Hand-over note, visit to a supplier of prosthetic components

The customer sells to orthopaedic workshops, which screw the hand to a socket, set it for the wearer and repair it. They want a passive, self-locking left hand for adults who refuse motors, batteries and harnesses. A push of the thumb or palm against the object closes the fingers. The grip stays when the arm relaxes, a second push frees it, and opening fully makes it ready again.

What they need:
- 172 mm from wrist face to middle fingertip, and 84 mm across the knuckles without the thumb, because the cosmetic glove is made for that.
- An M12 x 1.5 stud, 10 mm long, for the wrist unit. That unit does the turning of the forearm.
- 200 g at most. Wearers complain about weight first.
- 10 kg carried on a straight arm, hanging from a handle of 20 to 25 mm. It must also lock round a 65 mm can.
- Knuckles that close by at least 75 degrees.
- It survives a 100 N push of the arm on thumb, palm or the back of the knuckles, and a full grip must need no more than that on the palm.
- A thumb that the other hand turns through at least 80 degrees, and that then stays put under 30 N at its tip.
- A limit on how wide the hand opens, in five steps or more, set from outside with one common tool.
- 100,000 grips or five years, from -10 to 40 °C, with sweat under the glove.
- A worn finger can be changed in the workshop with hand tools.

They expect 150 a year of this size and side. Making cost should stay below 900 euros a hand, with any tooling paid off over the first two years. How and where it is made is up to us.

The designer's answer:

**What one push and 10 kg ask for**

The arm is the only drive, so every newton of grip comes from a push of up to 100 N. Carrying is the harder case. 10 kg is about 100 N, or 25 N a finger. With the hand shut, a handle 38 mm out from the knuckle works against a pull only about 8.7 mm from it: 25 x 38 / 8.7 = 110 N in each finger's pull rod, and 440 N in all. The lock must hold that for as long as the wearer walks.

**The hand tips on its own wrist**

A sliding palm plate could take the push, but the thumb would then need a second input. I let the whole back shell tip backward on a 5 mm axle in the wrist base, so that thumb and palm work alike. A palm bar stands on a second axle in the base. As the shell tips back, the bar draws the fingers' pull rods, the forks, down through the hand.

The second axle lies 27.8 mm from the first. The knuckles need nearly 15 mm of stroke for 83 degrees, and 31 degrees of tilt give about as much, a chord of 2 x 27.8 x sin 15.5° = 14.9 mm. At a radius of 20 mm the same tilt would give 10.7 mm, and the fingers would not close fully.

Cords instead of forks would be lighter, but they only pull, so each knuckle would need its own return spring. Rigid forks let one opening spring push all four fingers open.

**One pull for four fingers**

A rigid crossbar would stop all fingers when the first one touches. Two rockers on a 4 mm cross shaft share the pull between neighbours instead. Their arms are 6.3 mm and they swing 35 degrees each way, so two neighbouring forks can differ by 2 x 6.3 x sin 35° = 7.2 mm.

The palm bar is two pairs of sliding bars, held short by two grip springs. Once the fingers meet the object, pushing on stretches the springs by 3 mm, from 40 to 87 N together. This stored pull keeps the grip. It takes 87 N x 27.8 mm = 2.4 N m at the wrist, and the opening spring adds 0.4. On the palm, 36 mm above the axle, that is a push of 78 N.

Under 10 kg the sliding bars stand on their end stops. Of the 220 N a side, a grip spring takes 44. The shaft, 3.95 mm thick, carries the other 176 N at 6.45 mm from the lower bar: 1,135 N mm / 6.05 mm³ = 188 MPa. It also rubs in the rockers and in the bars' slots, so it is hardened 420 steel.

**Fingers that curl late**

A one-piece finger is simple, but it does not wrap round a can. Each finger is therefore a four-bar of phalanx, tip, palm link and a 1 mm steel knuckle link. A small spring keeps it straight until the phalanx is stopped, then the tip curls by up to 80 degrees. The tip gets 0.66 of the knuckle's torque, so it stays nearly straight in a pinch.

**A lock that catches and frees by the same push**

Fine steps matter, because the shell falls back onto the next tooth and loses grip. A single ratchet with clicks of 1.75 degrees at 24 mm radius would have teeth only 0.73 mm apart. I use two sectors with a pitch of 3.5 degrees, or 1.47 mm, staggered by half, with a pawl for each. The first click comes at 7 degrees, so that large objects can lock too; the can has yet to show it.

One pawl takes the whole load: 440 x 27.8 / 23.6 = 520 N. The inner pawl overlaps its sector by 1.5 mm and the teeth are 0.8 mm deep, so the face bears 520 / (1.5 x 0.8) = 430 MPa. Pawls and sectors are 420 steel hardened to 48 HRC.

The pawls' pin has 2.5 degrees of lost motion. When a pawl takes load, the pin gives way and a release cam drops in front of the pawls' tails. The next push lifts both pawls against it, and full opening raises the cam again. The price is that the shell falls back 2.5 to 4.25 degrees, and 56 to 69 N of the 87 N stay. The pin bears on the nylon shell through two flat aluminium shoes, which spread the load.

**Opening width without touching the lock**

With a movable stop on the shell, a narrower setting would keep the release cam from the horn on the sector that raises it, and the lock would not reset. Instead the sectors and a toothed width stop are riveted into one pack. Pushed in and turned with a 3 mm hex key, the pack moves to one of seven places, 3.75 degrees apart, and the lock works alike in each.

**A thumb held by friction**

A detent would allow only fixed places. Six disc springs squeeze the thumb's hinge with 560 N. Four faces at a friction of 0.25 and a mean radius of 4.3 mm hold 560 x 0.25 x 4 x 4.3 = 2.4 N m. A harder push turns the thumb aside until it lies on the necks of its lugs.

**Nylon, sheet and a few turned pieces**

Besides a few turned sleeves and bought washers there are 15 kinds of plastic piece. Moulds at some 5,000 euros each would cost 75,000 euros, or 250 euros on each of the first 300 hands. That is over a quarter of the 900 euros, so they are PA12, printed in powder. Hollows then need openings for the powder, and pin holes are reamed.

The flat steel pieces are cut by laser from four sheet thicknesses: 1, 1.5, 2 and 2.5 mm. Spring steel 301 serves for bars, rockers and knuckle links. The base is milled from 6061 and anodised against sweat. Link axle and cross shaft are turned from stainless steel, the stud from titanium, and the axle bush and spacers from acetal. Hinge pins, dowels (one of them is the wrist axle), clips, screws, disc springs and friction washers are bought. There are no cables or hoses.

**Putting it together and repairing it**

The axle bush, the opening spring and then the thumb go into the shell first. The base is built on the bench with stud, bars, pack and index plate, then set in and held by the wrist axle. Pawls and cam follow, then middle and ring finger, rockers and cross shaft, and the outer fingers. The grip springs, catch strip and snapped-on palm cover come last. Behind each knuckle pin is a pocket in which a blade levers the pin free.

**Check against the brief**

- Length 172 mm: met. Width 84 mm: met, about 83.6 mm at the knuckles.
- Stud M12 x 1.5, 10 mm long: met.
- Mass 200 g: missed, about 212 g by estimate. The steel lock and bars are the price of 10 kg. The stud is of titanium, at a higher price, since a steel one would add 5.5 g. Still, 12 g must come off, and how much the back shell and the steel plates can give up without flexing more under load has to be worked out.
- 10 kg: missed. Play and flexing leave about 16.2 of 18 mm of stroke, and the lip in front of the handle is only about 3 mm. The last tooth needs a firm push on the empty hook, and one click short the lip is about 2 mm. The wrist axle bends with some 500 MPa. A bag that slips off can injure a foot, so the four fingertips must bend further toward the palm, until they keep a swinging handle in the hook even one click short. How far has to be worked out and tested, and it may make small things harder to pinch.
- 65 mm can: to be tested with the deeper fingertips, since they narrow its way in past the thumb.
- Knuckles 75 degrees: met, 83 on all four.
- Full grip within 100 N on the palm: 78 N before friction, to be tested.
- Surviving 100 N: to be tested. The spread thumb gives way earlier, by design.
- Thumb 80 degrees: met, 90. Holding 30 N at the tip: 2.4 N m / 60 mm = 40 N, to be tested, since it rests on the assumed friction.
- Five widths: met, seven, with one hex key.
- Life, temperature and sweat: to be tested.
- Changing a finger with hand tools: to be tested.
- 900 euros: not costed. Prices for all pieces and the assembly, at 150 a year, must be added up before release. Printing without moulds, common sheet thicknesses and bought pins serve the cost aim; picking friction washers by hand and a titanium stud work against it.

I have yet to put the deeper fingertips and the saving of these last 12 g into the model below. Both hold up its release, the fingertips first.

design.py (build123d, millimetres) builds the pieces and their assembly, and ends with product, the parts list, where each made piece names the folder of its shop programs. Its other words: bodies: what moves as one, the first standing still; joins: how the copies of a body hold; joints: a tree, each at 0 in the pose drawn; stops: copies that meet at the end of a range; loops: pins that close a linkage; followers: pushed along until they touch; springs: their two ends; order: each copy with the way it comes from, and how far; show: about six seconds of the product at work; stands: false if it is held, hung or bolted down; mounted: what a wall, door or bench holds; part_of: the larger machine; carries: the load of its use; yearly: how many are made in a year; spec: the ratings, loads, sizes and flows of such a product; tools: tool points with their payload. Part 1 of 3:

FILE: design.py
"""A passive, self-locking prosthetic left hand.

A push on thumb or palm tips the back shell on the wrist axle. The palm bar, which stands on a second axle in the base, then draws the four forks
down by up to 19 mm and closes the fingers. Once they meet an object, pushing on stretches the grip springs from 40 to 87 N. Two pawls click every
1.75 degrees; let go, the shell falls back 2.5 to 4.25 degrees, and of a full push 56 to 69 N stay. A second push lifts the pawls, and full opening resets them.
The last tooth holds 18 mm of stroke. Under a 10 kg handle, with up to 110 N in each fork, play and flexing leave 16.2 mm, and the fingers are a hook with a lip of 3 mm or more.
Steel that runs on steel is greased.
Sizes count from the middle of the wrist face: z along the hand, -y the palm, +x the little finger. Side outlines are (y, z), and their angles lean toward the palm.
"""

import functools
import math
from collections import namedtuple

from build123d import *


HAND_LENGTH = 172

# ---- Stud: M12 x 1.5, the standard thread of prosthetic wrist units
STUD_D, STUD_PITCH, STUD_LENGTH = 12, 1.5, 10
RELIEF_D, RELIEF_WIDTH = 9.8, 2.3  # wide enough for the threading tool to run out
COLLAR_D, COLLAR_HIGH = 14, 2.5
SPIGOT_D, SPIGOT_PITCH, SPIGOT_LENGTH, SPIGOT_RELIEF, STUD_KEY = 10, 1, 8.5, (8.7, 1.5), 5  # screwed into the base with 15 N m and high-strength threadlocker

# ---- Fits
TIGHT, NYLON_TIGHT, SLIP, RUNNING = 0.02, 0.03, 0.03, 0.1  # between a reamed hole and its pin: pressed in metal and in nylon, pushed in by hand, and running
PLAY = 0.05  # comes off a turned shaft or sleeve
PIN, AXLE, HEAVY_AXLE, WRIST_AXLE, ROCKER_PIN = 2, 3, 4, 5, 2.5
KNURL_LENGTH, KNURL_HIGH = 2, 0.03
THIN, PLATE, THICK, HEAVY = 1, 1.5, 2, 2.5  # stainless sheet
GAP, LEAD_IN = 0.2, 0.3  # beside a printed tongue; at the mouth of a bore
Clip = namedtuple("Clip", "groove outside thick")
CLIPS = {PIN: Clip(1.5, 4, 0.4), AXLE: Clip(2.3, 6, 0.6), HEAVY_AXLE: Clip(2.3, 6, 0.6)}  # DIN 6799, by the size of the shaft

# ---- Skin of the hand. Rows: z, left, right, front, back, widest line, fullness in front and behind
HAND_ROWS = [
    (1.8, -18.5, 12, -16, 9, 3, 0.72, 0.72),
    (2.4, -21.5, 16.8, -19.6, 11.5, 3.6, 0.73, 0.74),
    (4, -24, 22.4, -22.2, 14.4, 4.5, 0.75, 0.78),
    (6.5, -25.5, 24.9, -24.2, 16, 4.5, 0.76, 0.8),
    (11, -27.6, 26.7, -25.7, 17, 4.5, 0.78, 0.82),
    (16, -29.1, 27.5, -26, 17.2, 4.5, 0.78, 0.82),
    (26, -31.3, 28.7, -26.1, 17, 4.5, 0.78, 0.8),
    (41, -33.8, 31.8, -26.3, 15.5, 4.5, 0.8, 0.78),
    (50, -35.4, 34.2, -26.6, 13.7, 2.6, 0.82, 0.76),
    (61, -36.8, 37.6, -26.8, 10.9, -2, 0.88, 0.76),
    (74, -38.7, 40.7, -26.8, 6.9, -7.5, 0.96, 0.75),
    (84, -40.8, 42.2, -26.8, 3, -8, 0.96, 0.74),
    (89, -41.2, 42.5, -26.8, 0.9, -8, 0.96, 0.74),
    (102, -41.2, 42.5, -26.8, -4.5, -8, 0.96, 0.74),
]
SHELL_WALL, COVER_WALL, RIB_INSET = 2.4, 1.6, 1.9
ROOM_TOP_FROM = 61  # above it the wall thickens into the knuckle beam
ROOM_TOP_ROWS = [(70, -36, 37, -27, 4, -7, 0.9, 0.85), (77, -36.5, 36.8, -27, -2.8, -12, 0.9, 0.95), (84, -36.5, 36.8, -28, -8, -16, 0.9, 1), (92, -36.5, 36.8, -30, -13.5, -21, 0.9, 1)]
SEAM = [(3.4, -5), (3.4, 46), (-14.5, 85)]  # between shell and cover, seen from the side
RIDGE_R = 4.7
RIDGE = [  # x, y, top
    (-44, -5.4, 85.5), (-41, -6.8, 90.9), (-38, -7.1, 93.5), (-32, -7, 95.2), (-24, -6.3, 97.2), (-16, -6, 99), (-8, -6, 99.8), (0, -6, 98.8),
    (8, -6, 97.8), (16, -6, 96.6), (24, -6.3, 94.8), (32, -6.8, 93.2), (38.5, -6.9, 91.8), (42, -6.4, 88.6), (45, -5, 83),
]
VALLEYS, VALLEY_R = (-21, 0.6, 22), 40  # between the knuckles, down the back of the hand
VALLEY_RUN = [(40, 0.72, -0.3), (55, 0.8, 0.25), (70, 0.9, 0.55), (85, 0.98, 0.7), (101, 1, 0.7)]  # z, share of x, depth
COVER_EDGE = [(-44, 78.4), (-34, 77), (-22, 78.6), (-8, 79.6), (5, 79.1), (18, 77.5), (28, 75.4), (36, 73.9), (45, 76)]  # x, z
RIM_R = 0.6
WINDOW = [(-50, 21.5), (-17.1, 30, 8.2), (-17.5, 46.2, 8.6), (-23, 63, -8), (-50, 67)]  # x, z, radius; its top is 1 higher, so that the thumb passes
WINDOW_SIDE = [(-21.5, 50), (0, 50), (0, 62.6), (-15, 62.6), (-21.5, 59.2)]  # y, z: room for the thumb when it is turned aside
FORK_ROOM = ((-29.3, -13, 77.6), 9)  # a scallop inside the rim, for the index fork when the hand is shut
PALM_WALL, PALM_SPAN = 2.6, (20, 70)  # the cover is thicker between these heights, where objects push
HOOK_WIDTH, HOOK_THICK, HOOK_ROOT, HOOK_CATCH, BARB = 5, 1.2, 9.5, 3, 0.8
HOOK_FACE = -SHELL_WALL - 0.6
HOOKS = [(-29, 15.5, -13), (-37.4, 65.6, -9), (28.8, 26.5, 9)]  # x of the skin, z, lean
STRIP_HOOK, STRIP_HOOK_DROP, STRIP_LENGTH, STRIP_LOW, STRIP_HIGH = (36.9, 66.5, 7), 2.8, 10, -5.3, 7.8  # the hook passes under the little fork, and the strip's inner end lies behind it
STRIP_SCREW, STRIP_PEG, STRIP_STEP, STRIP_PAD, STRIP_SCREW_LENGTH = (-7, 1.3), (-6, 5.6), -9, -11.5, 6.5  # from the strip's outer end; the little fork passes over the step as it goes in

# ---- Frame inside the shell, which makes a box of it from the wrist lugs to the knuckle beam
# Under 10 kg it costs the forks 0.6 mm of their stroke, and bears 15 MPa, or 20 beside the cam's spring
LOWER_DECK = [(9, 24), (10.5, 26), (2.4, 32.5), (2.4, 48), (0.2, 48), (0.2, 31.5)]  # y, z: behind the opening spring, from the thumb bracket to the inner shoe
DECK_FACE, DECK = -2.4, 2.8  # the upper decks lie just behind the rockers
UPPER_DECKS = [  # x, z
    [(-19, 36), (-13, 36), (-13, 77), (-25, 77), (-25, 47)],
    [(1, 47), (9.7, 47), (9.7, 52), (16, 57), (16, 61), (24, 61), (24, 77), (7, 77), (1, 60)],
]
INNER_RIB, INNER_RIB_THICK = [(9, 24), (10.5, 21), (20, 21), (20, 52), (0, 50), (-3, 40), (0.2, 31.5)], 2.5
OUTER_RIB_TOP, OUTER_RIB_KNEE = [(25, 66), (0, 66), (-4.2, 60.5), (-4.2, 53)], (-3, 19, 3)  # its upper front clears the little fork when the hand is shut
FLANGE, FLANGE_X = [(3.5, 30.5), (6.5, 38), (6.5, 46), (3, 54), (3, 66), (DECK_FACE, 66), (DECK_FACE, 62), (-4.2, 60.5), (-4.2, 56), (-6, 47), (-6, 38), (0, 30.5)], 30  # from the outer rib to the side wall
GUIDE_FOOT, GUIDE_WINDOW = [(-10, 41), (0.2, 31.5), (2.4, 31.5), (2.4, 50), (-10, 50)], [(6.5, 45, 2.5), (3.5, 61, 2.5)]
EYE_ROOM = (-7.3, 52.4, 7)  # y, z, diameter: in the thumb bracket, for the index fork's eye when the hand is shut

# ---- Wrist; but for the ends of its axle. Places on the base are a radius and an angle about the wrist axle
WRIST, WRIST_RANGE, WRIST_END = (8, 14), 31, 48  # the knuckles are on their stops; the tips have curled and the grip springs are stretched too
LINK_AT, POST_AT, SHAFT, SLOT_LEAN = (27.8, 54), (13.5, 67), (-12.4, 73.2), 3
BASE_HALF, NOSE_HALF, NOSE_R, WING_X, WING_R, HUB_R = 7, 3.05, 3.4, 13.5, 3, 5
BASE_LAYERS = {"core": (-NOSE_HALF, NOSE_HALF), "thumb side": (-BASE_HALF, 0), "lock side": (0, BASE_HALF), "wing": (0, WING_X)}
WING_SCREW, WING_DOWELS, SCREW_D, SCREW_PITCH, SCREW_LENGTH, POST_SEAT = (12.8, 50), ((13.2, 27.3), (12, 73)), 3, 0.5, 8, 4.6
SET_SCREW_ANGLE, SET_SCREW_LENGTH = -160, 3  # its key goes in through the open floor
LUG_X, LUG_R, BUSH_D, BUSH_LENGTH = (-7.2, 19.4), 5.8, 7, 6
AXLE_END_X, AXLE_LENGTH, PUNCH_HOLE = 19.1, 32, 3  # under 10 kg the axle bends with 500 MPa at the base's face; a punch drives it out from the thumb side
EYE, EYE_POCKET_D, EYE_PIN_LEAN, EYE_FLOOR, EYE_PIN_SEAT = (-5.7, -4.6, 81.4), 8, 12, 2.6, 5.4  # the pin leans up, so that the spring stays on it

# ---- Palm bar and rockers
GUIDE_RIB, UPPER_BAR_X, LOWER_BAR_X, ROCKER_X = 2.8, 1.55, 3.15, 9.1
GUIDE_PINS_AT, GUIDE_COLLAR_D, GRIP_TRAVEL, PALM_REST = (8.5, 13.5), 4.4, 3, (47, 68)
ROCKER_ARM, ROCKER_TAIL, ROCKER_TAIL_R, ROCKER_RANGE, ROCKER_DOWEL_LENGTH = 6.3, 4.6, 2.2, 35, 8
ROCKER_PIN_LENGTH, ROCKER_PIN_HEAD, SHAFT_SPACER_D = 9.1, (4, 0.8), 5.3
HOOK_D, HOOK_GROOVE, HOOK_X = 2, 1.3, 7.5  # the grip springs hang in a groove of the link axle and in a hole of the rocker, both of this diameter
Eye = namedtuple("Eye", "near far r pin")
INNER_EYE, OUTER_EYE = Eye(6, 9, 3.5, AXLE), Eye(14.8, 18.1, 3.2, ROCKER_PIN)  # under load an outer eye bears on its pin's head

# ---- Lock. Pawls and cam lie in a frame on the wrist axle that leans by LOCK_LEAN
LOCK_LEAN, LOST_MOTION = 15, 2.5
PAWL_X, CARRIER_X, CARRIER_HUB_R, RIB = (10.5, 14.5), 17.7, 5.3, 3.2
SHOE, SHOE_THICK, SHOE_X, SHOE_WEB, SHOE_WALL = (6, 9), 3, (6.8, 19.3), 1.1, 2.2  # the pawl pin bears on the shell through the flat backs of two shoes, with 12 MPa under 10 kg
TOOTH_R, TOOTH_DEPTH, TOOTH_PITCH, TOOTH_LAND = 24, 0.8, 3.5, 0.5
FIRST_CLICK = 7  # from the opening stop; held there, the cam has room to drop
PAWL_AT, PAWL_HUB_R, NOSE_ANGLE, PAWL_LIFT, SPACER_D = 29, 3.2, 26, 15, 5  # behind the last tooth a land carries the noses, also when a hard push springs the closing stop
PAWL_TAIL, TAIL_CORNER, TAIL_UNDERCUT = 6.3, 6, 28  # its radius; its corner's angle; the lean of the face that keeps the cam down
PAWL_SEAT, CAM_SEAT, SEAT_SPIGOT, SEATED_LENGTH = (3.6, 2.5), (4.2, 39.6), (1.1, 1.6), 7  # of their springs
CAM_AT, CAM_FINGER, CAM_TOE, CAM_DROP, CAM_RISE = (-15.2, 29.9), (-1.8, 37.7), (-12.8, 22.2), 14.5, 4  # the finger lets the tails go well before the hand meets its opening stop
CAM_HOLLOW = (-10.2, 41.6, -6)  # in its back, for the little fork's eye when the hand is shut
CAM_HUB_D, CAM_HUB_SEAT, CAM_HUB_X, CAM_FINGER_LENGTH, CAM_TOE_LENGTH = 4.5, 3.5, 14.2, 8, 6

# ---- Width setting. The width stop is riveted between the sectors and they turn as one pack, so the lock works alike at every width
PACK_LEAN, PACK_FRONT, RIVET_R, RIVET_ANGLES = 2, 58.5, 20.6, (28, 52)  # its straight back is the opening stop
STOP_PAD = [(HUB_R, 28), (HUB_R, 19), (HUB_R + 1, 7), (20, 7), (20, 28)]  # in the pack's frame; it falls away toward the axle, so that the shell meets that back near the rim only
HORN_R, HORN_ANGLE = 26.8, 4.5
WIDTH_LEVELS, WIDTH_STEP, INDEX_R, INDEX_FROM, INDEX_TEETH, INDEX_LAND = 7, 3.75, 18, 14, 5, 0.6
BUTTON_D, BUTTON_THREAD, BUTTON_NOSE_D, BUTTON_END_X, BUTTON_TRAVEL = 7.8, (7, 0.5), 6.2, 25.4, 1.7
KEY, KEY_DEPTH = 3, 3

# ---- Fingers, each in a frame on its knuckle
Links = namedtuple("Links", "length width knuckle_tongue palm_tongue slot_lift lugs pin")
LARGE, SMALL = Links(39, 17, 11, 8, 0.5, 8, 16), Links(36, 13, 9, 4, 1.8, 6, 12)
Finger = namedtuple("Finger", "knuckle fan twist links tip_length tip_width tip_depth tip_bend tip_drift")
FINGERS = {
    "index": Finger((-31.5, -7.4, 91), -7, 0, LARGE, 39, 17.6, 14.4, 14, 0.3),
    "middle": Finger((-10.2, -5.7, 94.5), -2, -2, LARGE, 41, 17.6, 14.4, 16, 0.6),
    "ring": Finger((11.5, -6.4, 91.7), 4, -4, LARGE, 37.8, 18, 14.4, 14.5, 1),
    "little": Finger((32.4, -6.4, 87.3), 8, -8, SMALL, 32.9, 13.6, 13.2, 13, 0),
}
LARGE_FINGERS = ("index", "middle", "ring")
FINGER_LEAN, KNUCKLE_RANGE, CURL_RANGE = 6, 83, 80
FORK_PIN, PALM_PIN, TIP_PIN = (-7.2, 8.6), (-6.8, 3.7), (-2, 0)  # from the knuckle; from the phalanx's end. The tip so gets 0.66 of the knuckle's torque, and stays nearly straight in a pinch
PALM_TONGUE_R, SHOULDER_BEVEL, DIMPLE = 2.7, 1.8, (-7.7, -1.3, 0.8)
BACK_TONGUE, BOSS_R, STOP_FACE, HEEL, SLIT = 4.4, 3.15, 3.3, (1.9, -6.3), 1.4
HEEL_R, SHOULDER_TOP, SHOULDER_SLOPE = 1.5, -0.8, 30  # seen from the back: the heel's corners, and the shoulders beside the tongue at the middle joint
PHALANX_RIM, PHALANX_FLOOR, LINK_RIM, LINK_FLOOR = 2.1, 2.2, 2.4, -1.1  # pockets in the faces that phalanx and palm link turn to each other
CHEEK, KNUCKLE_PIN_LENGTH, PRY_POCKET = (-6.6, 2.6, 4.2), 16, 1.8
SPRING_EAR, SPRING_EAR_R, EAR_HOLE, SPRING_BAR, SPRING_BAR_D = (-1.45, 6.85), 1.5, 1, (0.3, 25), 1.6
TIP_ROOT = [(-3.3, 0.78, -2.2, 1.2), (-2.6, 0.92, -4.8, 2.3), (-1, 0.99, -8.4, 3.4), (2.2, 1, -10.3, 3.8)]  # z, share of width, front, back
TIP_RUN = [(0.15, 1, 0.02, -0.3), (0.33, 0.99, 0.14, -1.3), (0.5, 0.97, 0.34, -1.2), (0.72, 0.9, 0.78, 1.4)]  # shares of length, width and bend; the pad, hollow at the root and full at the end, cradles a handle
TIP_WALL, POWDER_HOLE = 1.6, 4.2
FORK_ROWS = {  # z from the fork pin, left, right, middle of the depth, depth. Above their eyes the outer forks are deeper at the back, where the pull runs
    "index": [(-27.7, 11.2, 14.3, 9.4, 5.4), (-25.8, 7.8, 14.3, 9, 6.4), (-23.6, 4.6, 12.9, 8, 7), (-20.8, 1.8, 11.2, 6, 6.4), (-12.3, -3.4, 9, 0.8, 5.2), (-8, -6.1, 8.4, 0, 5.8), (-3.5, -7.8, 8.2, 0, 6.6), (0, -7.9, 8.1, 0, 7)],
    "middle": [(-29.5, 1.1, 3.7, -4.8, 5), (-26, 0.4, 4.2, -4.1, 5), (-22.5, -1.2, 4, -3, 4.8), (-17, -2.7, 3.6, -1.7, 4.6), (-12.3, -4.1, 4, -1.1, 5), (-9, -6.5, 6.4, -0.8, 5.6), (-6.3, -8.2, 8.2, -0.5, 6.2), (0, -8.1, 8.1, 0, 7)],
    "ring": [(-26.8, -3.1, -0.5, -4.4, 5), (-23.5, -3.3, 1, -3.7, 5), (-20.5, -3.3, 2.5, -2.8, 4.6), (-16, -3.1, 2.7, -1.7, 4.6), (-12.3, -3.9, 3.7, -1.1, 5), (-9, -6.4, 6.2, -0.9, 5.6), (-6.3, -8.5, 8, -0.7, 6.2), (0, -8.4, 8.1, 0, 7)],
    "little": [(-24.3, -15.3, -12.2, 6.4, 5.4), (-22.4, -15.2, -8.2, 5.9, 6.6), (-19.8, -13.5, -4.8, 4.7, 6.8), (-16, -11.2, -1.5, 2.1, 6), (-10.7, -9, 2.6, -0.7, 5.4), (-4.7, -7.8, 6.1, -0.4, 6.3), (0, -7.3, 6.7, 0, 7)],
}
FORK_LUG_R, FORK_GAP_DEPTH, FORK_SWING = 3.8, 3.6, 112  # its head swings so far round the knuckle when the tip curls too

# ---- Thumb, in a frame on top of its hinge: y points outward. Rows: z, thickness, inner, outer and widest line, fullness inside and outside
THUMB_HINGE, THUMB_LEAN, THUMB_TURN, THUMB_RANGE = (-18.9, -15.2, 48.4), (10, -2.5), 115, (-25, 65)
THUMB_ROWS = [
    (-24.6, 5, 3, 12, 8, 0.55, 0.55), (-23.1, 11.5, -2.5, 15.5, 8.5, 0.5, 0.55), (-19.5, 15, -4.3, 19.1, 10, 0.46, 0.55), (-11, 18, -4.5, 27.7, 15.5, 0.35, 0.55),
    (-3, 19, -4, 36.1, 18, 0.5, 0.55), (5, 19, 5, 42, 24, 0.53, 0.55), (13, 18.8, 14.9, 46.1, 31, 0.55, 0.56), (23.5, 18, 26.9, 50.1, 39, 0.58, 0.58),
    (36, 17, 33.3, 53.8, 44, 0.6, 0.6), (44, 16.4, 35.8, 55.9, 46, 0.6, 0.6), (51.8, 15.6, 38.2, 57.9, 48.5, 0.6, 0.6), (54.8, 14.6, 40.7, 58.7, 50.5, 0.6, 0.6),
    (58.8, 12, 46.3, 59.6, 53.8, 0.6, 0.6), (61.6, 7.4, 51.8, 58.7, 55.7, 0.58, 0.58), (62.6, 1.6, 55.1, 56.7, 55.9, 0.55, 0.55),
]
THUMB_ROOM_ROWS = [
    (-16, 4, 10, 17, 13, 0.55, 0.55), (-10, 12.6, 7, 25.6, 15, 0.72, 0.55), (-3, 15, 6.9, 33.4, 18, 0.7, 0.55), (5, 15.4, 8.4, 39.8, 24, 0.6, 0.55), (13, 15.4, 17.6, 44.2, 31, 0.55, 0.56),
    (23.5, 14.8, 29, 48.4, 39, 0.58, 0.58), (36, 13.8, 35, 52.2, 44, 0.6, 0.6), (51, 12.4, 39.8, 56, 48.2, 0.6, 0.6), (58, 6, 49, 57, 53.2, 0.55, 0.55),
]
THUMB_FRONT_HOLE, THUMB_BACK_HOLE = [(8.4, -8.6, 0.8), (10, 0.6, 1.3), (8.2, -1.8, 1.8)], [(13.5, -8, 2.4), (22, 3.5, 3.4), (15.5, 0.5, 3.6)]
SCALLOP_R, SCALLOPS = 12, [((-17.5, 1.4, -18), (-16.6, 3.2, -25)), ((18.4, 11, -20), (16.6, 11, -25))]  # in its root: the ends of their axes
BARREL_R, LUG_LEVELS, NUT_HIGH = 5.6, (0, -3.5, -9.5, -15.5, -21.5, -25.5), 5
THUMB_SCREW, WASHER_D, WASHER, DISC_D, DISC_THICK, DISC_HIGH = 4, 9, 0.8, 10, 0.6, 0.64
THUMB_SCREW_LENGTH, UPPER_DISCS, LOWER_DISCS = 40, 2, 4
FRICTION_D, FRICTION_THICK, FRICTION_RELIEF = 11, 0.5, (6.4, 0.3)  # a washer on all four faces, picked from 0.3 to 0.7 to fill its gap as printed; the faces bear near their rims only
STOP_TOOTH_R, STOP_TOOTH_ANGLE, NECK = 4.2, 30, 5  # the tooth stops the opposed thumb; turned aside, it lies flat on the lugs' necks

# ---- Coil springs: wire, outside diameter, active coils, free length (between the middles of the hooks' wires), ends; but for the opening spring's eye
Spring = namedtuple("Spring", "wire outer coils free ends")
SPRINGS = {
    "grip": Spring(1.1, 5.5, 19, 37, "hooks"), "opening": Spring(1, 6, 47, 57, "hooks"), "finger": Spring(0.45, 3.2, 22, 15.4, "hooks"),
    "pawl": Spring(0.3, 3.6, 6, 10.5, "closed"), "cam": Spring(0.2, 3, 10, 14, "closed"), "button": Spring(0.7, 8.8, 3, 9.5, "closed"),
}


# ---- Outlines, skins and holes

def turned(point, angle, about=(0, 0)):
    c, s, y, z = math.cos(math.radians(angle)), math.sin(math.radians(angle)), point[0] - about[0], point[1] - about[1]
    return (about[0] + y * c - z * s, about[1] + y * s + z * c, *point[2:])


def polar(radius, angle, about=(0, 0)):
    return turned((about[0], about[1] + radius), angle, about)


def moved(point, by, sign=1):
    return (point[0] + sign * by[0], point[1] + sign * by[1], *point[2:])


def belt(*rounds):
    """The face inside a belt laid anticlockwise round circles (u, v, r). Without r it is a corner; a negative r is a hollow."""
    rounds = [(*c, 0)[:3] for c in rounds]
    pairs = list(zip(rounds, rounds[1:] + rounds[:1]))
    ways = [math.atan2(b[1] - a[1], b[0] - a[0]) - math.acos((a[2] - b[2]) / math.dist(a[:2], b[:2])) for a, b in pairs]
    on = lambda c, way: (c[0] + c[2] * math.cos(way), c[1] + c[2] * math.sin(way))
    edges = []
    for k, (a, b) in enumerate(pairs):
        if a[2]:
            sweep = (ways[k] - ways[k - 1]) % math.copysign(math.tau, a[2])
            edges.append(Edge.make_three_point_arc(on(a, ways[k - 1]), on(a, ways[k] - sweep / 2), on(a, ways[k])))
        edges.append(Edge.make_line(on(a, ways[k]), on(b, ways[k])))
    return Face(Wire(edges))


def disc(u, v, d):
    return Face(Wire.make_circle(d / 2, Plane((u, v, 0))))


def block(u0, u1, v0, v1):
    return belt((u0, v0), (u1, v0), (u1, v1), (u0, v1))


def both_sides(half):
    """An outline that is symmetric about u = 0, from its right half, bottom to top."""
    return belt(*half, *((-c[0], *c[1:]) for c in reversed(half)))


def side(x, place=Location()):
    """The sketch plane for a side outline (y, z) at x."""
    return Plane(place * Plane.YZ.offset(x).location)


def section(z, x0, x1, y0, y1, mid, front, back):
    """Four quarter curves; a fullness of 0.55 gives an ellipse, 1 nearly a square."""
    x = (x0 + x1) / 2
    quarter = lambda xe, ye, k: [(xe, mid, z), (xe, mid + k * (ye - mid), z), (x + k * (xe - x), ye, z), (x, ye, z)]
    return Wire([Edge.make_bezier(*q) for q in (quarter(x1, y1, back), quarter(x0, y1, back)[::-1], quarter(x0, y0, front), quarter(x1, y0, front)[::-1])])


def even(rows, count):
    """Rows at even steps, on curves that pass through the given ones and never overshoot them."""
    steps = [math.hypot(b[0] - a[0], max(abs(v - u) for u, v in zip(a[1:5], b[1:5]))) for a, b in zip(rows, rows[1:])]
    rates = [[(v - u) / h for u, v in zip(a, b)] for a, b, h in zip(rows, rows[1:], steps)]
    slopes = [rates[0], *([2 * p * q / (p + q) if p * q > 0 else 0 for p, q in zip(a, b)] for a, b in zip(rates, rates[1:])), rates[-1]]
    out = []
    for i in range(count):
        s, k = i * sum(steps) / (count - 1), 0
        while k < len(steps) - 1 and s > steps[k]:
            s, k = s - steps[k], k + 1
        t, h = s / steps[k], steps[k]
        out.append([(1 + 2 * t) * (1 - t) ** 2 * a + t * (1 - t) ** 2 * h * p + t * t * (3 - 2 * t) * b + t * t * (t - 1) * h * q for a, b, p, q in zip(rows[k], rows[k + 1], slopes[k], slopes[k + 1])])
    return out


def skin(rows, count=24):
    return Solid.make_loft([section(*row) for row in even(rows, count)])


def inset(rows, wall):
    """The rows of the room inside a wall; the first row is a floor."""
    out = []
    for k, (z, x0, x1, y0, y1, *rest) in enumerate(rows):
        low, high = rows[max(k - 1, 0)], rows[min(k + 1, len(rows) - 1)]
        lean = math.atan2(high[2] - low[2], high[0] - low[0]) if k else math.radians(80)
        d = wall * math.cos(lean)
        out.append((z + wall * math.sin(lean), x0 + d, x1 - d, y0 + d, y1 - d, *rest))
    return out


Bore = namedtuple("Bore", "at along d depth lead", defaults=[0])


def cross_bore(point, d, x0, x1, place=Location(), lead=0):
    """A hole across the hand through (y, z), cut from x0 to x1."""
    return Bore((place * Pos(x0, *point[:2])).position, place.x_axis.direction * math.copysign(1, x1 - x0), d, abs(x1 - x0), lead)


def plate_bore(point, d, thick):
    return Bore(Vector(*point[:2], thick), Vector(0, 0, -1), d, thick)


def drills(bores):
    holes = [Solid.make_cylinder(b.d / 2, b.depth, Plane(b.at, z_dir=b.along)) for b in bores]
    return holes + [Solid.make_cone(b.d / 2 + b.lead, b.d / 2 - 0.2, b.lead + 0.2, Plane(b.at, z_dir=b.along)) for b in bores if b.lead]


def flat_piece(outline, thick, bores=(), cutouts=()):
    with BuildPart() as piece:
        extrude(outline, thick)
        for cutout in cutouts:
            extrude(cutout, thick, mode=Mode.SUBTRACT)
        if bores:
            add(drills(bores), mode=Mode.SUBTRACT)
    return piece.part


def round_piece(profile):
    """A turned piece from its half section (r, z)."""
    with BuildPart() as piece:
        revolve(Plane.XZ * belt(*profile), Axis.Z)
    return piece.part


# ---- Where the axes lie

LOCK, PACK = (Pos(0, *WRIST) * Rot(lean, 0, 0) for lean in (LOCK_LEAN, PACK_LEAN))
LINK_AXLE, POST = polar(*LINK_AT, WRIST), polar(*POST_AT, WRIST)
BAR_LENGTH = math.dist(LINK_AXLE, SHAFT)
BAR_LEAN = math.degrees(math.atan2(LINK_AXLE[0] - SHAFT[0], SHAFT[1] - LINK_AXLE[1]))
BAR = Pos(0, *LINK_AXLE) * Rot(BAR_LEAN, 0, 0)
BAR_R = ROCKER_ARM * math.cos(math.radians(ROCKER_RANGE)) - AXLE / 2  # the rockers' dowels stop on the lower bars' edges
BRACKET = Pos(THUMB_HINGE) * Rot(THUMB_LEAN[0], 0, 0) * Rot(0, THUMB_LEAN[1], 0)
THUMB = BRACKET * Rot(0, 0, THUMB_TURN)
FRICTION_LEVELS = [level - FRICTION_THICK * (k % 2) for k, level in enumerate(LUG_LEVELS[1:-1], 1)]  # the washers' undersides
NUT_LEVEL = LUG_LEVELS[-1] - WASHER - LOWER_DISCS * DISC_HIGH
DISC_PAIRS = [WASHER + k * DISC_HIGH for k in range(1, UPPER_DISCS, 2)] + [NUT_LEVEL + k * DISC_HIGH for k in range(1, LOWER_DISCS, 2)]  # where their rims meet
EYE_PIN = Pos(EYE) * Rot(90 - EYE_PIN_LEAN, 0, 0) * Pos(0, 0, -EYE_FLOOR)  # on the pocket's floor
SET_SCREW = Pos(0, *WRIST) * Rot(SET_SCREW_ANGLE, 0, 0) * Pos(0, 0, WRIST_AXLE / 2 + SET_SCREW_LENGTH)
GRIP_SPRING_X, CLIP_X, POST_X = ROCKER_X + HEAVY / 2, ROCKER_X + HEAVY + PLAY, POST_SEAT - NOSE_HALF - ROCKER_PIN_LENGTH
STOP_X, SECTOR_X, OUTER_RIB_X = WING_X, (WING_X - THICK, WING_X + PLATE), LUG_X[1] + RIB
ROOT_R, WIDTH_RANGE = TOOTH_R - TOOTH_DEPTH, (WIDTH_LEVELS - 1) * WIDTH_STEP
BUTTON_X = BASE_HALF + BUTTON_TRAVEL  # pushed in, its nose meets the base
BUTTON_LENGTH, BUTTON_BORE = BUTTON_END_X - BUTTON_X, AXLE_END_X - BASE_HALF + 0.6
BUTTON_THREAD_START, BUTTON_THREAD_END = STOP_X - BUTTON_X - 0.4, STOP_X - BUTTON_X + PLATE + 0.8
SHOE_FLOORS = SHOE_X[0] - RUNNING, SHOE_X[1] + SHOE_THICK + RUNNING
SHOE_WEBS = SHOE_FLOORS[0] - SHOE_WEB, SHOE_FLOORS[1] + SHOE_WEB
PAWL_PIN_GRIP, CAM_PIN_GRIP = SHOE_WEBS[1] - SHOE_WEBS[0] + 2 * RUNNING, OUTER_RIB_X - CAM_HUB_X + RUNNING


def shaft_at(wrist, grip=0):
    """Where the cross shaft stands in the shell's slot."""
    y, z = turned(turned(LINK_AXLE, wrist, WRIST), SLOT_LEAN, SHAFT)
    return turned((SHAFT[0], z + math.sqrt((BAR_LENGTH + grip) ** 2 - (SHAFT[0] - y) ** 2)), -SLOT_LEAN, SHAFT)


def finger_side(name):
    return math.copysign(1, FINGERS[name].knuckle[0])


def knuckle(name):
    return Pos(FINGERS[name].knuckle) * Rot(0, FINGERS[name].fan, FINGERS[name].twist) * Rot(FINGER_LEAN, 0, 0)


def middle_joint(name):
    return knuckle(name) * Pos(0, 0, FINGERS[name].links.length)


def fork_head(name):
    return knuckle(name) * Pos(0, *FORK_PIN) * Rot(-FINGER_LEAN, 0, 0)


def fork_eye(name):
    """The eye's faces in x, its (y, z) and its sizes: the outer forks take the rockers' rear arms."""
    eye, sign = OUTER_EYE if name in ("index", "little") else INNER_EYE, finger_side(name)
    return (sign * eye.near, sign * eye.far), moved(SHAFT, (ROCKER_ARM, 0), 1 if eye is OUTER_EYE else -1), eye


def hook_place(x, z, lean):
    """On the skin at the seam, with x pointing out of the hand."""
    (y0, z0), (y1, z1) = SEAM[1:]
    return Pos(x, y0 + (y1 - y0) * max(z - z0, 0) / (z1 - z0), z) * Rot(0, lean + 180 * (x < 0), 0)


STRIP = hook_place(*STRIP_HOOK) * Pos(HOOK_FACE - HOOK_THICK - 0.1, HOOK_CATCH, 0) * Rot(90, 0, 0)


# ---- Back shell and palm cover

@functools.cache
def hand_skin(wall=0):
    return skin(inset(HAND_ROWS, wall) if wall else HAND_ROWS, 40)


def cover_room():
    low, high = PALM_SPAN
    return skin([(z, x0, x1, front + (PALM_WALL - COVER_WALL) * (low < z < high), *rest) for z, x0, x1, front, *rest in inset(HAND_ROWS, COVER_WALL)], 40)


def ridge_skin():
    """The rounded knuckle line, and all that lies under it."""
    rims = [(side(x) * belt((y, top - RIDGE_R, RIDGE_R), (y - RIDGE_R - 0.1, -5), (y + 30, -5), (y + 30, top - 45))).outer_wire() for x, y, top in RIDGE]
    return Solid.make_loft(rims)


def valley(x):
    rims = []
    for z, share, depth in VALLEY_RUN:
        on_skin, normal = max(hand_skin().find_intersection_points(Axis((share * x, 0, z), (0, 1, 0))), key=lambda hit: hit[0].Y)
        outward = Vector(normal.X, normal.Y).normalized()
        rims.append(Wire.make_circle(VALLEY_R, Plane(on_skin + outward * (VALLEY_R - depth), (0, 1, 0), (0, 0, 1))))
    return Solid.make_loft(rims)


def shell_bores():
    """A knuckle pin slips through the outer cheek, and its knurl grips in the inner one."""
    bores = [cross_bore(WRIST, BUSH_D, LUG_X[0], LUG_X[0] - BUSH_LENGTH), cross_bore(WRIST, BUTTON_D + RUNNING, 30, LUG_X[1]), cross_bore(CAM_AT, PIN - NYLON_TIGHT, OUTER_RIB_X, LUG_X[1], LOCK)]
    bores += [Bore(EYE_PIN.position, -EYE_PIN.z_axis.direction, AXLE - NYLON_TIGHT, EYE_PIN_SEAT), Bore(BRACKET.position, -BRACKET.z_axis.direction, THUMB_SCREW + RUNNING, -LUG_LEVELS[-1])]
    for name in FINGERS:
        end = finger_side(name) * (KNUCKLE_PIN_LENGTH / 2 + 1)
        bores += [cross_bore((0, 0), PIN + RUNNING, end, 0, knuckle(name)), cross_bore((0, 0), PIN - NYLON_TIGHT, 0, -end, knuckle(name))]
    return bores


def spring_seat(spring, place, reach):
    """A pad with a peg for a compression spring that ends at the place and comes along its z."""
    with BuildPart() as seat:
        extrude(Plane(place) * block(-2.2, 2.2, -2, reach), 3)
        extrude(Plane(place) * disc(0, 0, spring.outer - 2 * spring.wire - 2 * GAP), -SEAT_SPIGOT[1])
    return seat.part


def shoe_way(wall=0):
    """The pocket in which a shoe slides through the lost motion, or the wall round it."""
    long, high = SHOE[0] / 2, SHOE[1] / 2 + LEAD_IN
    back = [turned((long, PAWL_AT + v, wall), -LOST_MOTION) for v in (-high, high)]
    return belt(*back, (-long, PAWL_AT + high, wall), (-long, PAWL_AT - high, wall))


def pawl_pin_way(radius):
    return belt(*((*polar(PAWL_AT, -a), radius) for a in (0, LOST_MOTION)))


def shell_frame():
    """Decks, lock ribs and the shoes' housings, with room for the pawl pin's clip and head and for the cam's spring."""
    cam_boss = (*moved(turned(CAM_AT, LOCK_LEAN), WRIST), 3)
    (u, v), room = CAM_SEAT, SPRINGS["cam"].outer / 2 + LEAD_IN
    with BuildPart() as frame:
        extrude(side(SHOE_FLOORS[0] + INNER_RIB_THICK) * belt(*LOWER_DECK), -24)
        for deck in UPPER_DECKS:
            extrude(Plane.XZ.offset(-DECK_FACE) * belt(*deck), -DECK)
        extrude(side(0) * belt(*GUIDE_FOOT), GUIDE_RIB / 2, both=True)
        extrude(side(SHOE_FLOORS[0]) * belt(*INNER_RIB), INNER_RIB_THICK)
        extrude(side(LUG_X[1]) * belt((*WRIST, LUG_R), (25, WRIST[1] - 7), *OUTER_RIB_TOP, cam_boss, OUTER_RIB_KNEE), RIB)
        extrude(side(LUG_X[1]) * belt(*FLANGE), FLANGE_X - LUG_X[1])
        for x in (SHOE_WEBS[0], LUG_X[1]):
            extrude(side(x, LOCK) * shoe_way(SHOE_WALL), SHOE_THICK + SHOE_WEB)
        extrude(side(SHOE_WEBS[0], LOCK) * pawl_pin_way(CLIPS[AXLE].outside / 2 + 0.5), GUIDE_RIB / 2 - SHOE_WEBS[0], mode=Mode.SUBTRACT)
        extrude(side(SHOE_WEBS[1], LOCK) * pawl_pin_way(0.75 * AXLE + LEAD_IN), 10, mode=Mode.SUBTRACT)
        extrude(side(CARRIER_X + PLATE / 2, LOCK) * block(u - room, u + room + 2.2, v - 4.4, v + SEATED_LENGTH), room, mode=Mode.SUBTRACT)
    return frame.part


def shell_ribs():
    """What stands inside the shell: its frame, wrist lugs, stops, guide rib, spring seats, thumb bracket and the pads for the cover's hooks."""
    lug = lambda top: belt((*WRIST, LUG_R), (25, WRIST[1] - 7), (25, WRIST[1] + top))
    low = shaft_at(WRIST_END, GRIP_TRAVEL)
    seats = [spring_seat(SPRINGS["pawl"], LOCK * Pos(x + HEAVY / 2, PAWL_SEAT[0] + SEATED_LENGTH, PAWL_AT + PAWL_SEAT[1]) * Rot(-90, 0, 0), 2) for x in PAWL_X]
    seats.append(spring_seat(SPRINGS["cam"], LOCK * Pos(CARRIER_X + PLATE / 2, CAM_SEAT[0], CAM_SEAT[1] + SEATED_LENGTH), 20))
    with BuildPart() as ribs:
        add(shell_frame())
        extrude(side(LUG_X[0]) * lug(40), -11)  # runs up into the thumb bracket
        extrude(side(LUG_X[0]) * lug(7), -25)
        extrude(side(LUG_X[1]) * lug(7), 15)
        extrude(side(LUG_X[0]) * belt(moved(WRIST, (2.5, 7)), (25, 12), (25, 44), moved(WRIST, (0.6, 10))), 2 * BASE_HALF + 3)  # ties the left lug to the opening stop
        extrude(side(LUG_X[0]) * block(WRIST[0], 25, 1, 9), -2 * LUG_X[0])  # backs up the closing stop
        extrude(side(SHOE_FLOORS[0] + 1, PACK) * belt(*STOP_PAD), LUG_X[1] - SHOE_FLOORS[0])  # opening stop, from one lock rib to the other
        extrude(side(0) * belt((*moved(low, (0, -1.5)), 5.3), (20, low[1] - 18), (20, SHAFT[1] + 7), (*SHAFT, 5.3)) - side(0) * belt(*GUIDE_WINDOW), GUIDE_RIB / 2, both=True)
        add(seats)
        extrude(Plane(BRACKET) * block(-0.6, 5.4, BARREL_R + 1.2, 40), NUT_LEVEL - NUT_HIGH)
        for top, bottom in (*zip(LUG_LEVELS[::2], LUG_LEVELS[1::2]), (NUT_LEVEL - 2 * GAP, NUT_LEVEL - NUT_HIGH)):
            extrude(Plane(BRACKET).offset(top) * belt((0, 0, BARREL_R), (5.4, 8), (-0.6, 18), (-NECK, 8), (-NECK, 2.6)), bottom - top)
        for hook in HOOKS:
            extrude(Plane(hook_place(*hook)) * block(HOOK_FACE + 0.1, 0, 0.2, 8), HOOK_WIDTH / 2 + 1, both=True)
        for inner, depth in ((STRIP_STEP, 0), (STRIP_PAD, THIN)):
            extrude(Plane(STRIP).offset(-depth) * block(inner, -2.5, STRIP_LOW, STRIP_HIGH), depth - 15)
        extrude(Plane(STRIP) * disc(*STRIP_PEG, 1.3), 0.6)
        extrude(Plane(EYE_PIN) * disc(0, 0, EYE_POCKET_D + 1), -EYE_PIN_SEAT - 3)
        add(hand_skin(RIB_INSET), mode=Mode.INTERSECT)
    return ribs.part


def make_back_shell():
    ribs = shell_ribs()
    room = skin([row for row in inset(HAND_ROWS, SHELL_WALL) if row[0] < ROOM_TOP_FROM + 1] + ROOM_TOP_ROWS, 36)
    closed = lambda point: turned(point, WRIST_END, WRIST)
    base_back = belt((-20, -5), closed((COLLAR_D / 2 + 0.3, -5)), closed((COLLAR_D / 2 + 0.3, COLLAR_HIGH + 0.2)), closed((BASE_HALF, COLLAR_HIGH + 0.2)), (-20, 9))
    shaft_way = belt(*((*polar(more, -SLOT_LEAN, end), HEAVY_AXLE / 2 + 0.1) for more, end in ((0.6, SHAFT), (0.1, shaft_at(WRIST_END, GRIP_TRAVEL)))))
    first, last = THUMB_TURN + THUMB_RANGE[0] - STOP_TOOTH_ANGLE / 2 - 4, THUMB_TURN + THUMB_RANGE[1] + STOP_TOOTH_ANGLE / 2
    notch = belt((0, 0), *(polar(12, a) for a in (first, (first + last) / 2, last))) - disc(0, 0, 2 * STOP_TOOTH_R - 0.4)
    with BuildPart() as rest:  # the guide rib reaches forward, so that a push on the palm bears on it
        extrude(side(0) * block(-30, SHAFT[0], *PALM_REST), GUIDE_RIB / 2, both=True)
        add(cover_room(), mode=Mode.INTERSECT)
    spring = spring_ends()["opening"][0]
    with BuildPart() as shell:
        add(hand_skin())
        extrude(side(0) * belt(*SEAM[::-1], (30, -5), (30, 110), (SEAM[-1][0], 110)), 50, both=True, mode=Mode.INTERSECT)
        add(ridge_skin(), mode=Mode.INTERSECT)
        for x in VALLEYS:
            add(valley(x), mode=Mode.SUBTRACT)
        add(room, mode=Mode.SUBTRACT)
        add([ribs, rest.part])
        # The base swings in the open floor, and its collar needs a notch in the rear edge
        extrude(side(0) * base_back, COLLAR_D / 2 + 0.3, both=True, mode=Mode.SUBTRACT)
        extrude(side(0) * belt(*(closed(c) for c in base_outlines()["thumb side"])), -LUG_X[0], both=True, mode=Mode.SUBTRACT)
        add(drills([cross_bore(WRIST, 2 * (CARRIER_HUB_R + LEAD_IN), *LUG_X), cross_bore(WRIST, PUNCH_HOLE, LUG_X[0], -35)]), mode=Mode.SUBTRACT)
        add(Solid.make_cone(BUSH_D / 2 - LEAD_IN, 1, 1.4, Plane((LUG_X[0] - BUSH_LENGTH, *WRIST), z_dir=(-1, 0, 0))), mode=Mode.SUBTRACT)  # the drill's point behind the bush
        # Ways of the cross shaft, of the pawl pin and of its shoes
        extrude(side(0) * shaft_way, GUIDE_RIB, both=True, mode=Mode.SUBTRACT)
        extrude(side(SHOE_WEBS[0], LOCK) * pawl_pin_way(AXLE / 2 + 2 * GAP), SHOE_WEBS[1] - SHOE_WEBS[0], mode=Mode.SUBTRACT)
        extrude(side(SHOE_FLOORS[0], LOCK) * shoe_way(), SHOE_FLOORS[1] - SHOE_FLOORS[0], mode=Mode.SUBTRACT)
        # Thumb bracket: nut trap, reliefs in the friction faces and the notch for the thumb's tooth
        extrude(Plane(BRACKET).offset(NUT_LEVEL) * belt(*(polar(4.15, 30 + 60 * k) for k in range(6))), -NUT_HIGH - 1, mode=Mode.SUBTRACT)
        add(friction_reliefs(BRACKET), mode=Mode.SUBTRACT)
        extrude(Plane(BRACKET).offset(LUG_LEVELS[2]) * notch, LUG_LEVELS[3] - LUG_LEVELS[2], mode=Mode.SUBTRACT)
        extrude(side(-OUTER_EYE.far - 1) * disc(*EYE_ROOM), 8, mode=Mode.SUBTRACT)
        # Pocket for the opening spring's eye
        add(drills([Bore(spring[1], spring[0] - spring[1], SPRINGS["opening"].outer + 0.6, 20)]), mode=Mode.SUBTRACT)
        extrude(Plane(EYE_PIN) * disc(0, -0.7, EYE_POCKET_D), 12, mode=Mode.SUBTRACT)
        # Catches for the cover
        for hook in HOOKS:
            extrude(Plane(hook_place(*hook)) * belt((-6, -1), (HOOK_FACE + 0.1, -1), (HOOK_FACE + 0.1, HOOK_CATCH), (HOOK_FACE + BARB + 0.2, HOOK_CATCH), (HOOK_FACE + BARB + 0.2, HOOK_CATCH + 3), (-6, HOOK_CATCH + 3)), HOOK_WIDTH / 2 + GAP, both=True, mode=Mode.SUBTRACT)
        extrude(Plane(STRIP) * disc(*STRIP_SCREW, 1.7), -STRIP_SCREW_LENGTH, mode=Mode.SUBTRACT)
        # Knuckle slots: their floors stop the fingers
        for name, finger in FINGERS.items():
            place, tongue, wide = knuckle(name), finger.links.knuckle_tongue / 2 + GAP, finger.links.width / 2 + 0.6
            extrude(side(0, place) * block(-12, 12, -STOP_FACE, 15), tongue, both=True, mode=Mode.SUBTRACT)
            extrude(Plane(place * Rot(90, 0, 0)).offset(-HEEL[0]) * both_sides([(tongue - HEEL_R, HEEL[1] - 0.4 + HEEL_R, HEEL_R), (tongue, 0)]), -10, mode=Mode.SUBTRACT)
            extrude(Plane(place * Rot(90, 0, 0)) * both_sides([(tongue - 0.5, 5), (wide, 8.4), (wide, 15)]), 12, both=True, mode=Mode.SUBTRACT)
            extrude(Plane(place * Rot(90, 0, 0)).offset(2.4) * both_sides([(tongue - 2.1, -6.8, 2), (tongue - 0.1, -2)]), 8, mode=Mode.SUBTRACT)
            extrude(side(0, place) * belt((-9, -9), (0.2, -9), (1.6, -2), (-9, -2)), SLIT / 2, both=True, mode=Mode.SUBTRACT)
            heads, (_, left, right, *_) = [turned(FORK_PIN, angle) for angle in (FORK_SWING, KNUCKLE_RANGE + 7)], FORK_ROWS[name][-1]
            extrude(side(left - LEAD_IN, place) * belt(*((*head, FORK_LUG_R + GAP) for head in heads), (*moved(heads[0], (-1, -5)), FORK_LUG_R)), right - left + 1, mode=Mode.SUBTRACT)
            # The pin's way in, and behind its knurled end a pocket in which a blade levers it free
            sign = finger_side(name)
            add(drills([cross_bore((0, 0), PIN + GAP, sign * (KNUCKLE_PIN_LENGTH / 2 + 0.5), sign * 40, place)]), mode=Mode.SUBTRACT)
            extrude(side(-sign * KNUCKLE_PIN_LENGTH / 2, place) * belt((0, 0, PIN / 2 + 0.1), (-9, -4, PIN / 2 + 0.1)), -sign * PRY_POCKET, mode=Mode.SUBTRACT)
            if name in ("middle", "ring"):
                extrude(Plane(place * Rot(90, 0, 0)).offset(2.8) * block(-tongue - 3.2, tongue + 3.2, -STOP_FACE + 0.1, 0.8), 6, mode=Mode.SUBTRACT)
        add(drills(shell_bores()), mode=Mode.SUBTRACT)
    return shell.part

def hook_outline(inward):
    """An arm with a barb, whose ramp leads in at 20 degrees. Squeezing the cover's sides frees three hooks; the fourth is reached from the open top."""
    outer, inner, ledge, tip = HOOK_FACE, HOOK_FACE - HOOK_THICK, HOOK_CATCH + RUNNING, HOOK_CATCH + 2.7
    root = [(inner, -HOOK_ROOT - 3), (-1, -HOOK_ROOT - 3), (-1, -HOOK_ROOT), (outer, -HOOK_ROOT)]
    if inward:
        return belt(*root, (outer, tip), (inner, tip), (inner - BARB, ledge + 0.5), (inner - BARB, ledge), (inner, ledge))
    return belt(*root, (outer, ledge), (outer + BARB, ledge), (outer + BARB, ledge + 0.5), (outer, tip), (inner, tip))


def make_palm_cover():
    top = Edge.make_spline([(x, z) for x, z in COVER_EDGE])
    corners = [COVER_EDGE[-1], (COVER_EDGE[-1][0], -5), (COVER_EDGE[0][0], -5), COVER_EDGE[0]]
    front_view = Face(Wire([top, *(Edge.make_line(a, b) for a, b in zip(corners, corners[1:]))]))
    floor = HAND_ROWS[0][0]
    with BuildPart() as hooks:
        for hook in HOOKS:
            extrude(Plane(hook_place(*hook)) * hook_outline(False), HOOK_WIDTH / 2, both=True)
        for outline in (hook_outline(True), block(-2, 4, -HOOK_ROOT - 3, -HOOK_ROOT)):
            extrude(Plane(hook_place(*STRIP_HOOK)).offset(-STRIP_HOOK_DROP) * outline, HOOK_WIDTH / 2, both=True)
        add(hand_skin(COVER_WALL / 2), mode=Mode.INTERSECT)
    with BuildPart() as cover:
        add(hand_skin())
        extrude(Plane.XY.offset(floor + 0.5) * disc(0, 0, COLLAR_D + 3.4), -1.6)  # lip round the collar
        extrude(Plane.XZ * front_view, 40, both=True, mode=Mode.INTERSECT)
        add(cover_room(), mode=Mode.SUBTRACT)
        extrude(side(0) * belt((-40, -5), *SEAM, (-40, SEAM[-1][1])), 50, both=True, mode=Mode.INTERSECT)
        fillet([edge for rim in cover.faces().filter_by(GeomType.EXTRUSION) for edge in rim.edges() if edge.length > 2 * SHELL_WALL], RIM_R)
        extrude(Plane.XZ * belt(*WINDOW), 40, both=True, mode=Mode.SUBTRACT)
        fillet([edge for edge in cover.edges(Select.NEW) if edge.length > 2 * SHELL_WALL], RIM_R)
        extrude(side(WINDOW[0][0]) * belt(*WINDOW_SIDE), 20, mode=Mode.SUBTRACT)
        extrude(Plane.XY * both_sides([(BASE_HALF, -BASE_HALF, 0.8), (BASE_HALF + 0.8, 10)]), 6, mode=Mode.SUBTRACT)
        with Locations(FORK_ROOM[0]):
            Sphere(FORK_ROOM[1], mode=Mode.SUBTRACT)
        add(hooks.part)
    return cover.part


def make_catch_strip():
    return flat_piece(block(-STRIP_LENGTH, 0, STRIP_LOW, STRIP_HIGH), THIN, cutouts=[disc(*STRIP_SCREW, 2.4), disc(*STRIP_PEG, 1.5)])


# ---- Thumb

def thumb_knuckles():
    """Top and bottom of each, between two friction washers."""
    return [(top, bottom + FRICTION_THICK) for top, bottom in zip(FRICTION_LEVELS[::2], FRICTION_LEVELS[1::2])]


def friction_reliefs(place=Location()):
    d, depth = FRICTION_RELIEF
    return [Solid.make_cylinder(d / 2, FRICTION_THICK + 2 * depth, Plane(place).offset(level - depth)) for level in FRICTION_LEVELS]


def thumb_bores():
    (top, _), (_, bottom) = thumb_knuckles()
    return [Bore(Vector(0, 0, top), Vector(0, 0, -1), THUMB_SCREW + RUNNING, top - bottom)]


def scallop(start, end):
    """A round-ended groove; its seam points away from the thumb."""
    axis = end - start
    outward = Vector(start.X, 0, 0).project_to_plane(Plane(start, z_dir=axis))
    with BuildPart() as groove:
        revolve(Plane.XZ * (belt((0, 0, SCALLOP_R), (0, axis.length, SCALLOP_R)) & block(0, 20, -20, 40)), Axis.Z)
    return Plane(start, outward, axis).location * groove.part


def make_thumb():
    rows = lambda table: [(z, -t / 2, t / 2, *rest) for z, t, *rest in table]
    upper, lower = thumb_knuckles()
    pocket = belt((0, 0, BARREL_R + 0.3), (-1, -12), (12, -12), (12, NECK), (3.3, NECK))
    tooth = belt((0, 0), polar(7, -STOP_TOOTH_ANGLE / 2), polar(7, STOP_TOOTH_ANGLE / 2)) - disc(0, 0, 2 * STOP_TOOTH_R)
    with BuildPart() as thumb:
        add(skin(rows(THUMB_ROWS), 40))
        add(skin(rows(THUMB_ROOM_ROWS)), mode=Mode.SUBTRACT)
        # The two windows let the powder out.
        extrude(side(-3) * belt(*THUMB_FRONT_HOLE), -10, mode=Mode.SUBTRACT)
        extrude(side(3) * belt(*THUMB_BACK_HOLE), 10, mode=Mode.SUBTRACT)
        for start, end in SCALLOPS:  # the front one clears the grip spring when the thumb is opposed
            add(scallop(Vector(start), Vector(end)), mode=Mode.SUBTRACT)
        for top, bottom in ((12, upper[0]), (upper[1], lower[0]), (lower[1], NUT_LEVEL)):
            extrude(Plane.XY.offset(top) * pocket, bottom - top, mode=Mode.SUBTRACT)
        for top, bottom in (upper, lower):  # chamfered, to lead in between the lugs
            revolve(Plane.XZ * belt((0, bottom), (BARREL_R - LEAD_IN, bottom), (BARREL_R, bottom + LEAD_IN), (BARREL_R, top - LEAD_IN), (BARREL_R - LEAD_IN, top), (0, top)), Axis.Z)
        extrude(Plane.XY.offset(LUG_LEVELS[2] - GAP) * tooth, LUG_LEVELS[3] - LUG_LEVELS[2] + 2 * GAP)
        add(friction_reliefs(), mode=Mode.SUBTRACT)
        add(drills(thumb_bores()), mode=Mode.SUBTRACT)
    return thumb.part


# ---- Fingers

def phalanx_bores(links):
    tongue = links.knuckle_tongue / 2
    return [cross_bore((0, 0), PIN + RUNNING, tongue, -tongue), cross_bore(moved(TIP_PIN, (0, links.length)), PIN + RUNNING, BACK_TONGUE / 2, -BACK_TONGUE / 2)]


def shoulder(x):
    """The phalanx's sloping shoulder, as a height over its end."""
    return SHOULDER_TOP - (x - BACK_TONGUE / 2) * math.tan(math.radians(SHOULDER_SLOPE))


def phalanx(links):
    length, half, joint = links.length, links.width / 2, moved(TIP_PIN, (0, links.length))
    row = lambda z, share, back: (z, -half * share, half * share, -6, back, 0.5, 0.97, 0.78)
    root = (links.knuckle_tongue + 3.6) / links.width
    curled = lambda point: moved(turned(point, CURL_RANGE, TIP_PIN), (0, length))
    profile = belt(
        (HEEL[0], -8), (7, -8), (7, length + STOP_FACE), (joint[0] + 0.8, length + STOP_FACE), (*joint, BOSS_R), (-2.9, length - 4.5),
        (-2.9, 4.5), turned((-2.4, -STOP_FACE), -KNUCKLE_RANGE), turned((-0.8, -STOP_FACE), -KNUCKLE_RANGE), (0, 0, BOSS_R), (HEEL[0], -2.6))
    plan = both_sides([
        (links.knuckle_tongue / 2 - HEEL_R, HEEL[1] + HEEL_R, HEEL_R), (links.knuckle_tongue / 2, 6), (half + 1, 10),
        *((x, length + shoulder(x)) for x in (half + 1, BACK_TONGUE / 2)), (BACK_TONGUE / 2, length + 5)])
    cheek_room = belt(curled(CHEEK), (*joint, STOP_FACE + 0.3))
    with BuildPart() as piece:
        add(skin([row(-7.5, root, 5.9), row(2, root, 4.6), row(11, 0.97, 4.6), row(18, 1, 4.6), row(length - 11, 1, 4.4), row(length - 5.5, 0.95, 4.1), row(length + 4, 0.5, 3.4)], 20))
        extrude(side(0) * profile, 12, both=True, mode=Mode.INTERSECT)
        extrude(Plane.XZ * plan, 12, both=True, mode=Mode.INTERSECT)
        # Room for the tip's cheeks, which stop in it when they are curled, and for the knuckle link and the spring
        for sign in (1, -1):
            extrude(side(sign * BACK_TONGUE / 2) * cheek_room, sign * 10, mode=Mode.SUBTRACT)
        extrude(side(0) * belt((0, 0, 2.8), (2, 9), (-8, 9), (-8, -5), (0, -5)), SLIT / 2, both=True, mode=Mode.SUBTRACT)
        extrude(side(0) * block(-8, 2.5, 6, SPRING_BAR[1] - 0.6), SPRINGS["finger"].outer / 2 + 0.4, both=True, mode=Mode.SUBTRACT)
        extrude(side(0) * block(-8, 2.5, 6, SPRING_BAR[1] + 2.2), SLIT / 2, both=True, mode=Mode.SUBTRACT)
        extrude(side(0) * disc(*SPRING_BAR, SPRING_BAR_D), 2.5, both=True)
        for low, high in ((11, SPRING_BAR[1] - 2.4), (SPRING_BAR[1] + 3.4, length - 8.6)):
            if high > low:
                extrude(Plane.XZ.offset(-PHALANX_FLOOR) * block(PHALANX_RIM - half, half - PHALANX_RIM, low, high), 8, mode=Mode.SUBTRACT)
        add(drills(phalanx_bores(links)), mode=Mode.SUBTRACT)
    return piece.part


def palm_link_top(links):
    return moved(moved(PALM_PIN, (0, links.length)), FORK_PIN, -1)


def palm_link_bores(links):
    return [cross_bore((0, 0), PIN + RUNNING, links.lugs / 2, -links.lugs / 2), cross_bore(palm_link_top(links), PIN + RUNNING, links.palm_tongue / 2, -links.palm_tongue / 2)]


def palm_link(links):
    top, half, low, r = palm_link_top(links), links.width / 2 - 0.3, FORK_LUG_R + 1.2, 1.2
    length, high = top[1], top[1] - 5.8
    boss = moved(moved(top, PALM_PIN, -1), TIP_PIN)
    profile = belt((0, 0, 3), (1, low + 1), (1, high - 1), (*boss, -BOSS_R - 0.15), (*top, PALM_TONGUE_R), (-3.8, high - 2), (-3.8, low + 2), (-2.7, low - 0.4))
    bevel = belt((-5, high - SHOULDER_BEVEL - 1.7), (SHOULDER_BEVEL - 2.3, high + 1), (-5, high + 1))
    plan = both_sides([(links.lugs / 2, -4), (links.lugs / 2, low), (half - r, low + r + 0.1, r), (half - r, high - r - 0.1, r), (links.palm_tongue / 2, high), (links.palm_tongue / 2, length + 4)])
    with BuildPart() as piece:
        extrude(Plane.XY.offset(-4) * both_sides([(half - 2.4, -0.9, 2.4), (half, 6)]), length + 8)
        extrude(side(0) * profile, 12, both=True, mode=Mode.INTERSECT)
        extrude(Plane.XZ * plan, 12, both=True, mode=Mode.INTERSECT)
        extrude(side(0) * block(-6, 6, -4, low), SLIT / 2, both=True, mode=Mode.SUBTRACT)
        extrude(Plane.XZ.offset(-LINK_FLOOR) * block(LINK_RIM - half, half - LINK_RIM, low + 3, high - 3), -4, mode=Mode.SUBTRACT)
        for sign in (1, -1):
            extrude(side(sign * links.palm_tongue / 2) * bevel, sign * 10, mode=Mode.SUBTRACT)
        add(drills(palm_link_bores(links)), mode=Mode.SUBTRACT)
    return piece.part


def tip_bores(name):
    half = FINGERS[name].tip_width / 2
    return [cross_bore(point, PIN - NYLON_TIGHT, half, -half) for point in (TIP_PIN, PALM_PIN)]


def tip_row(f, along, size, bend, pad, wall=0):
    x, y, full = f.tip_drift * bend, PALM_PIN[0] / 2 - f.tip_bend * bend, 0.68 - 0.12 * bend
    half, deep = size * f.tip_width / 2 - wall, size * f.tip_depth / 2 * (1 + 0.15 * bend) - wall * (1.15 + 0.15 * bend)
    return (along * f.tip_length, x - half, x + half, y - deep - pad, y + deep, y - pad / 2, full, full)


def tip(name):
    f = FINGERS[name]
    start, girth, bent, pad = TIP_RUN[-1]
    dome = [(start + (1 - start) * math.cos(a), girth * math.sin(a), 1 - (1 - bent) * (1 - math.cos(a)) ** 2, pad * math.sin(a) * (1 + math.cos(a))) for a in map(math.radians, (75, 60, 45, 30, 17, 5))]
    root = [(z, -share * f.tip_width / 2, share * f.tip_width / 2, front, back, 0.4 * front + 0.6 * back, 0.76, 0.78) for z, share, front, back in TIP_ROOT]
    room = [tip_row(f, *run, TIP_WALL) for run in (*TIP_RUN[1:], *dome[:3])]
    swing = belt(CHEEK, (0, 0, STOP_FACE - 0.1), (4.6, 1.5), (4.6, 50), (-40, 50), (-40, 20), (-12, 6))
    roof = PALM_PIN[1] + f.links.slot_lift
    with BuildPart() as shoulders:  # room for the phalanx's, behind the pin's boss
        extrude(Plane.XZ.offset(-TIP_PIN[0]) * both_sides([(x, shoulder(x) + LEAD_IN) for x in (12, 1)]), -8)
        extrude(side(0) * disc(*TIP_PIN, 2 * STOP_FACE), 13, both=True, mode=Mode.SUBTRACT)
    with BuildPart() as piece:
        add(skin([*root, *(tip_row(f, *run) for run in (*TIP_RUN, *dome))], 40))
        extrude(side(0) * swing, 12, both=True, mode=Mode.INTERSECT)
        add([skin(room, 10), shoulders.part], mode=Mode.SUBTRACT)
        extrude(Plane.XY * disc(0, room[0][5], POWDER_HOLE), room[0][0] + 1, mode=Mode.SUBTRACT)
        extrude(side(0) * block(-6, 8, -5, STOP_FACE), BACK_TONGUE / 2 + GAP, both=True, mode=Mode.SUBTRACT)
        extrude(side(0) * belt((-16, -5), (PALM_PIN[0] + PALM_TONGUE_R + 0.3, -5), (PALM_PIN[0], roof, PALM_TONGUE_R + 0.3), (-16, roof + 3.6)), f.links.palm_tongue / 2 + GAP, both=True, mode=Mode.SUBTRACT)
        with Locations(*((sign * (f.links.palm_tongue + f.tip_width) / 4, *DIMPLE[:2]) for sign in (1, -1))):
            Sphere(DIMPLE[2], mode=Mode.SUBTRACT)
        add(drills(tip_bores(name)), mode=Mode.SUBTRACT)
    return piece.part


def fork_bores(name):
    half, (faces, at, eye) = FORK_ROWS[name][-1][2], fork_eye(name)
    return [cross_bore((0, 0), PIN - NYLON_TIGHT, half + 0.15, -half - 1), cross_bore(at, eye.pin + GAP, *faces, fork_head(name).inverse())]
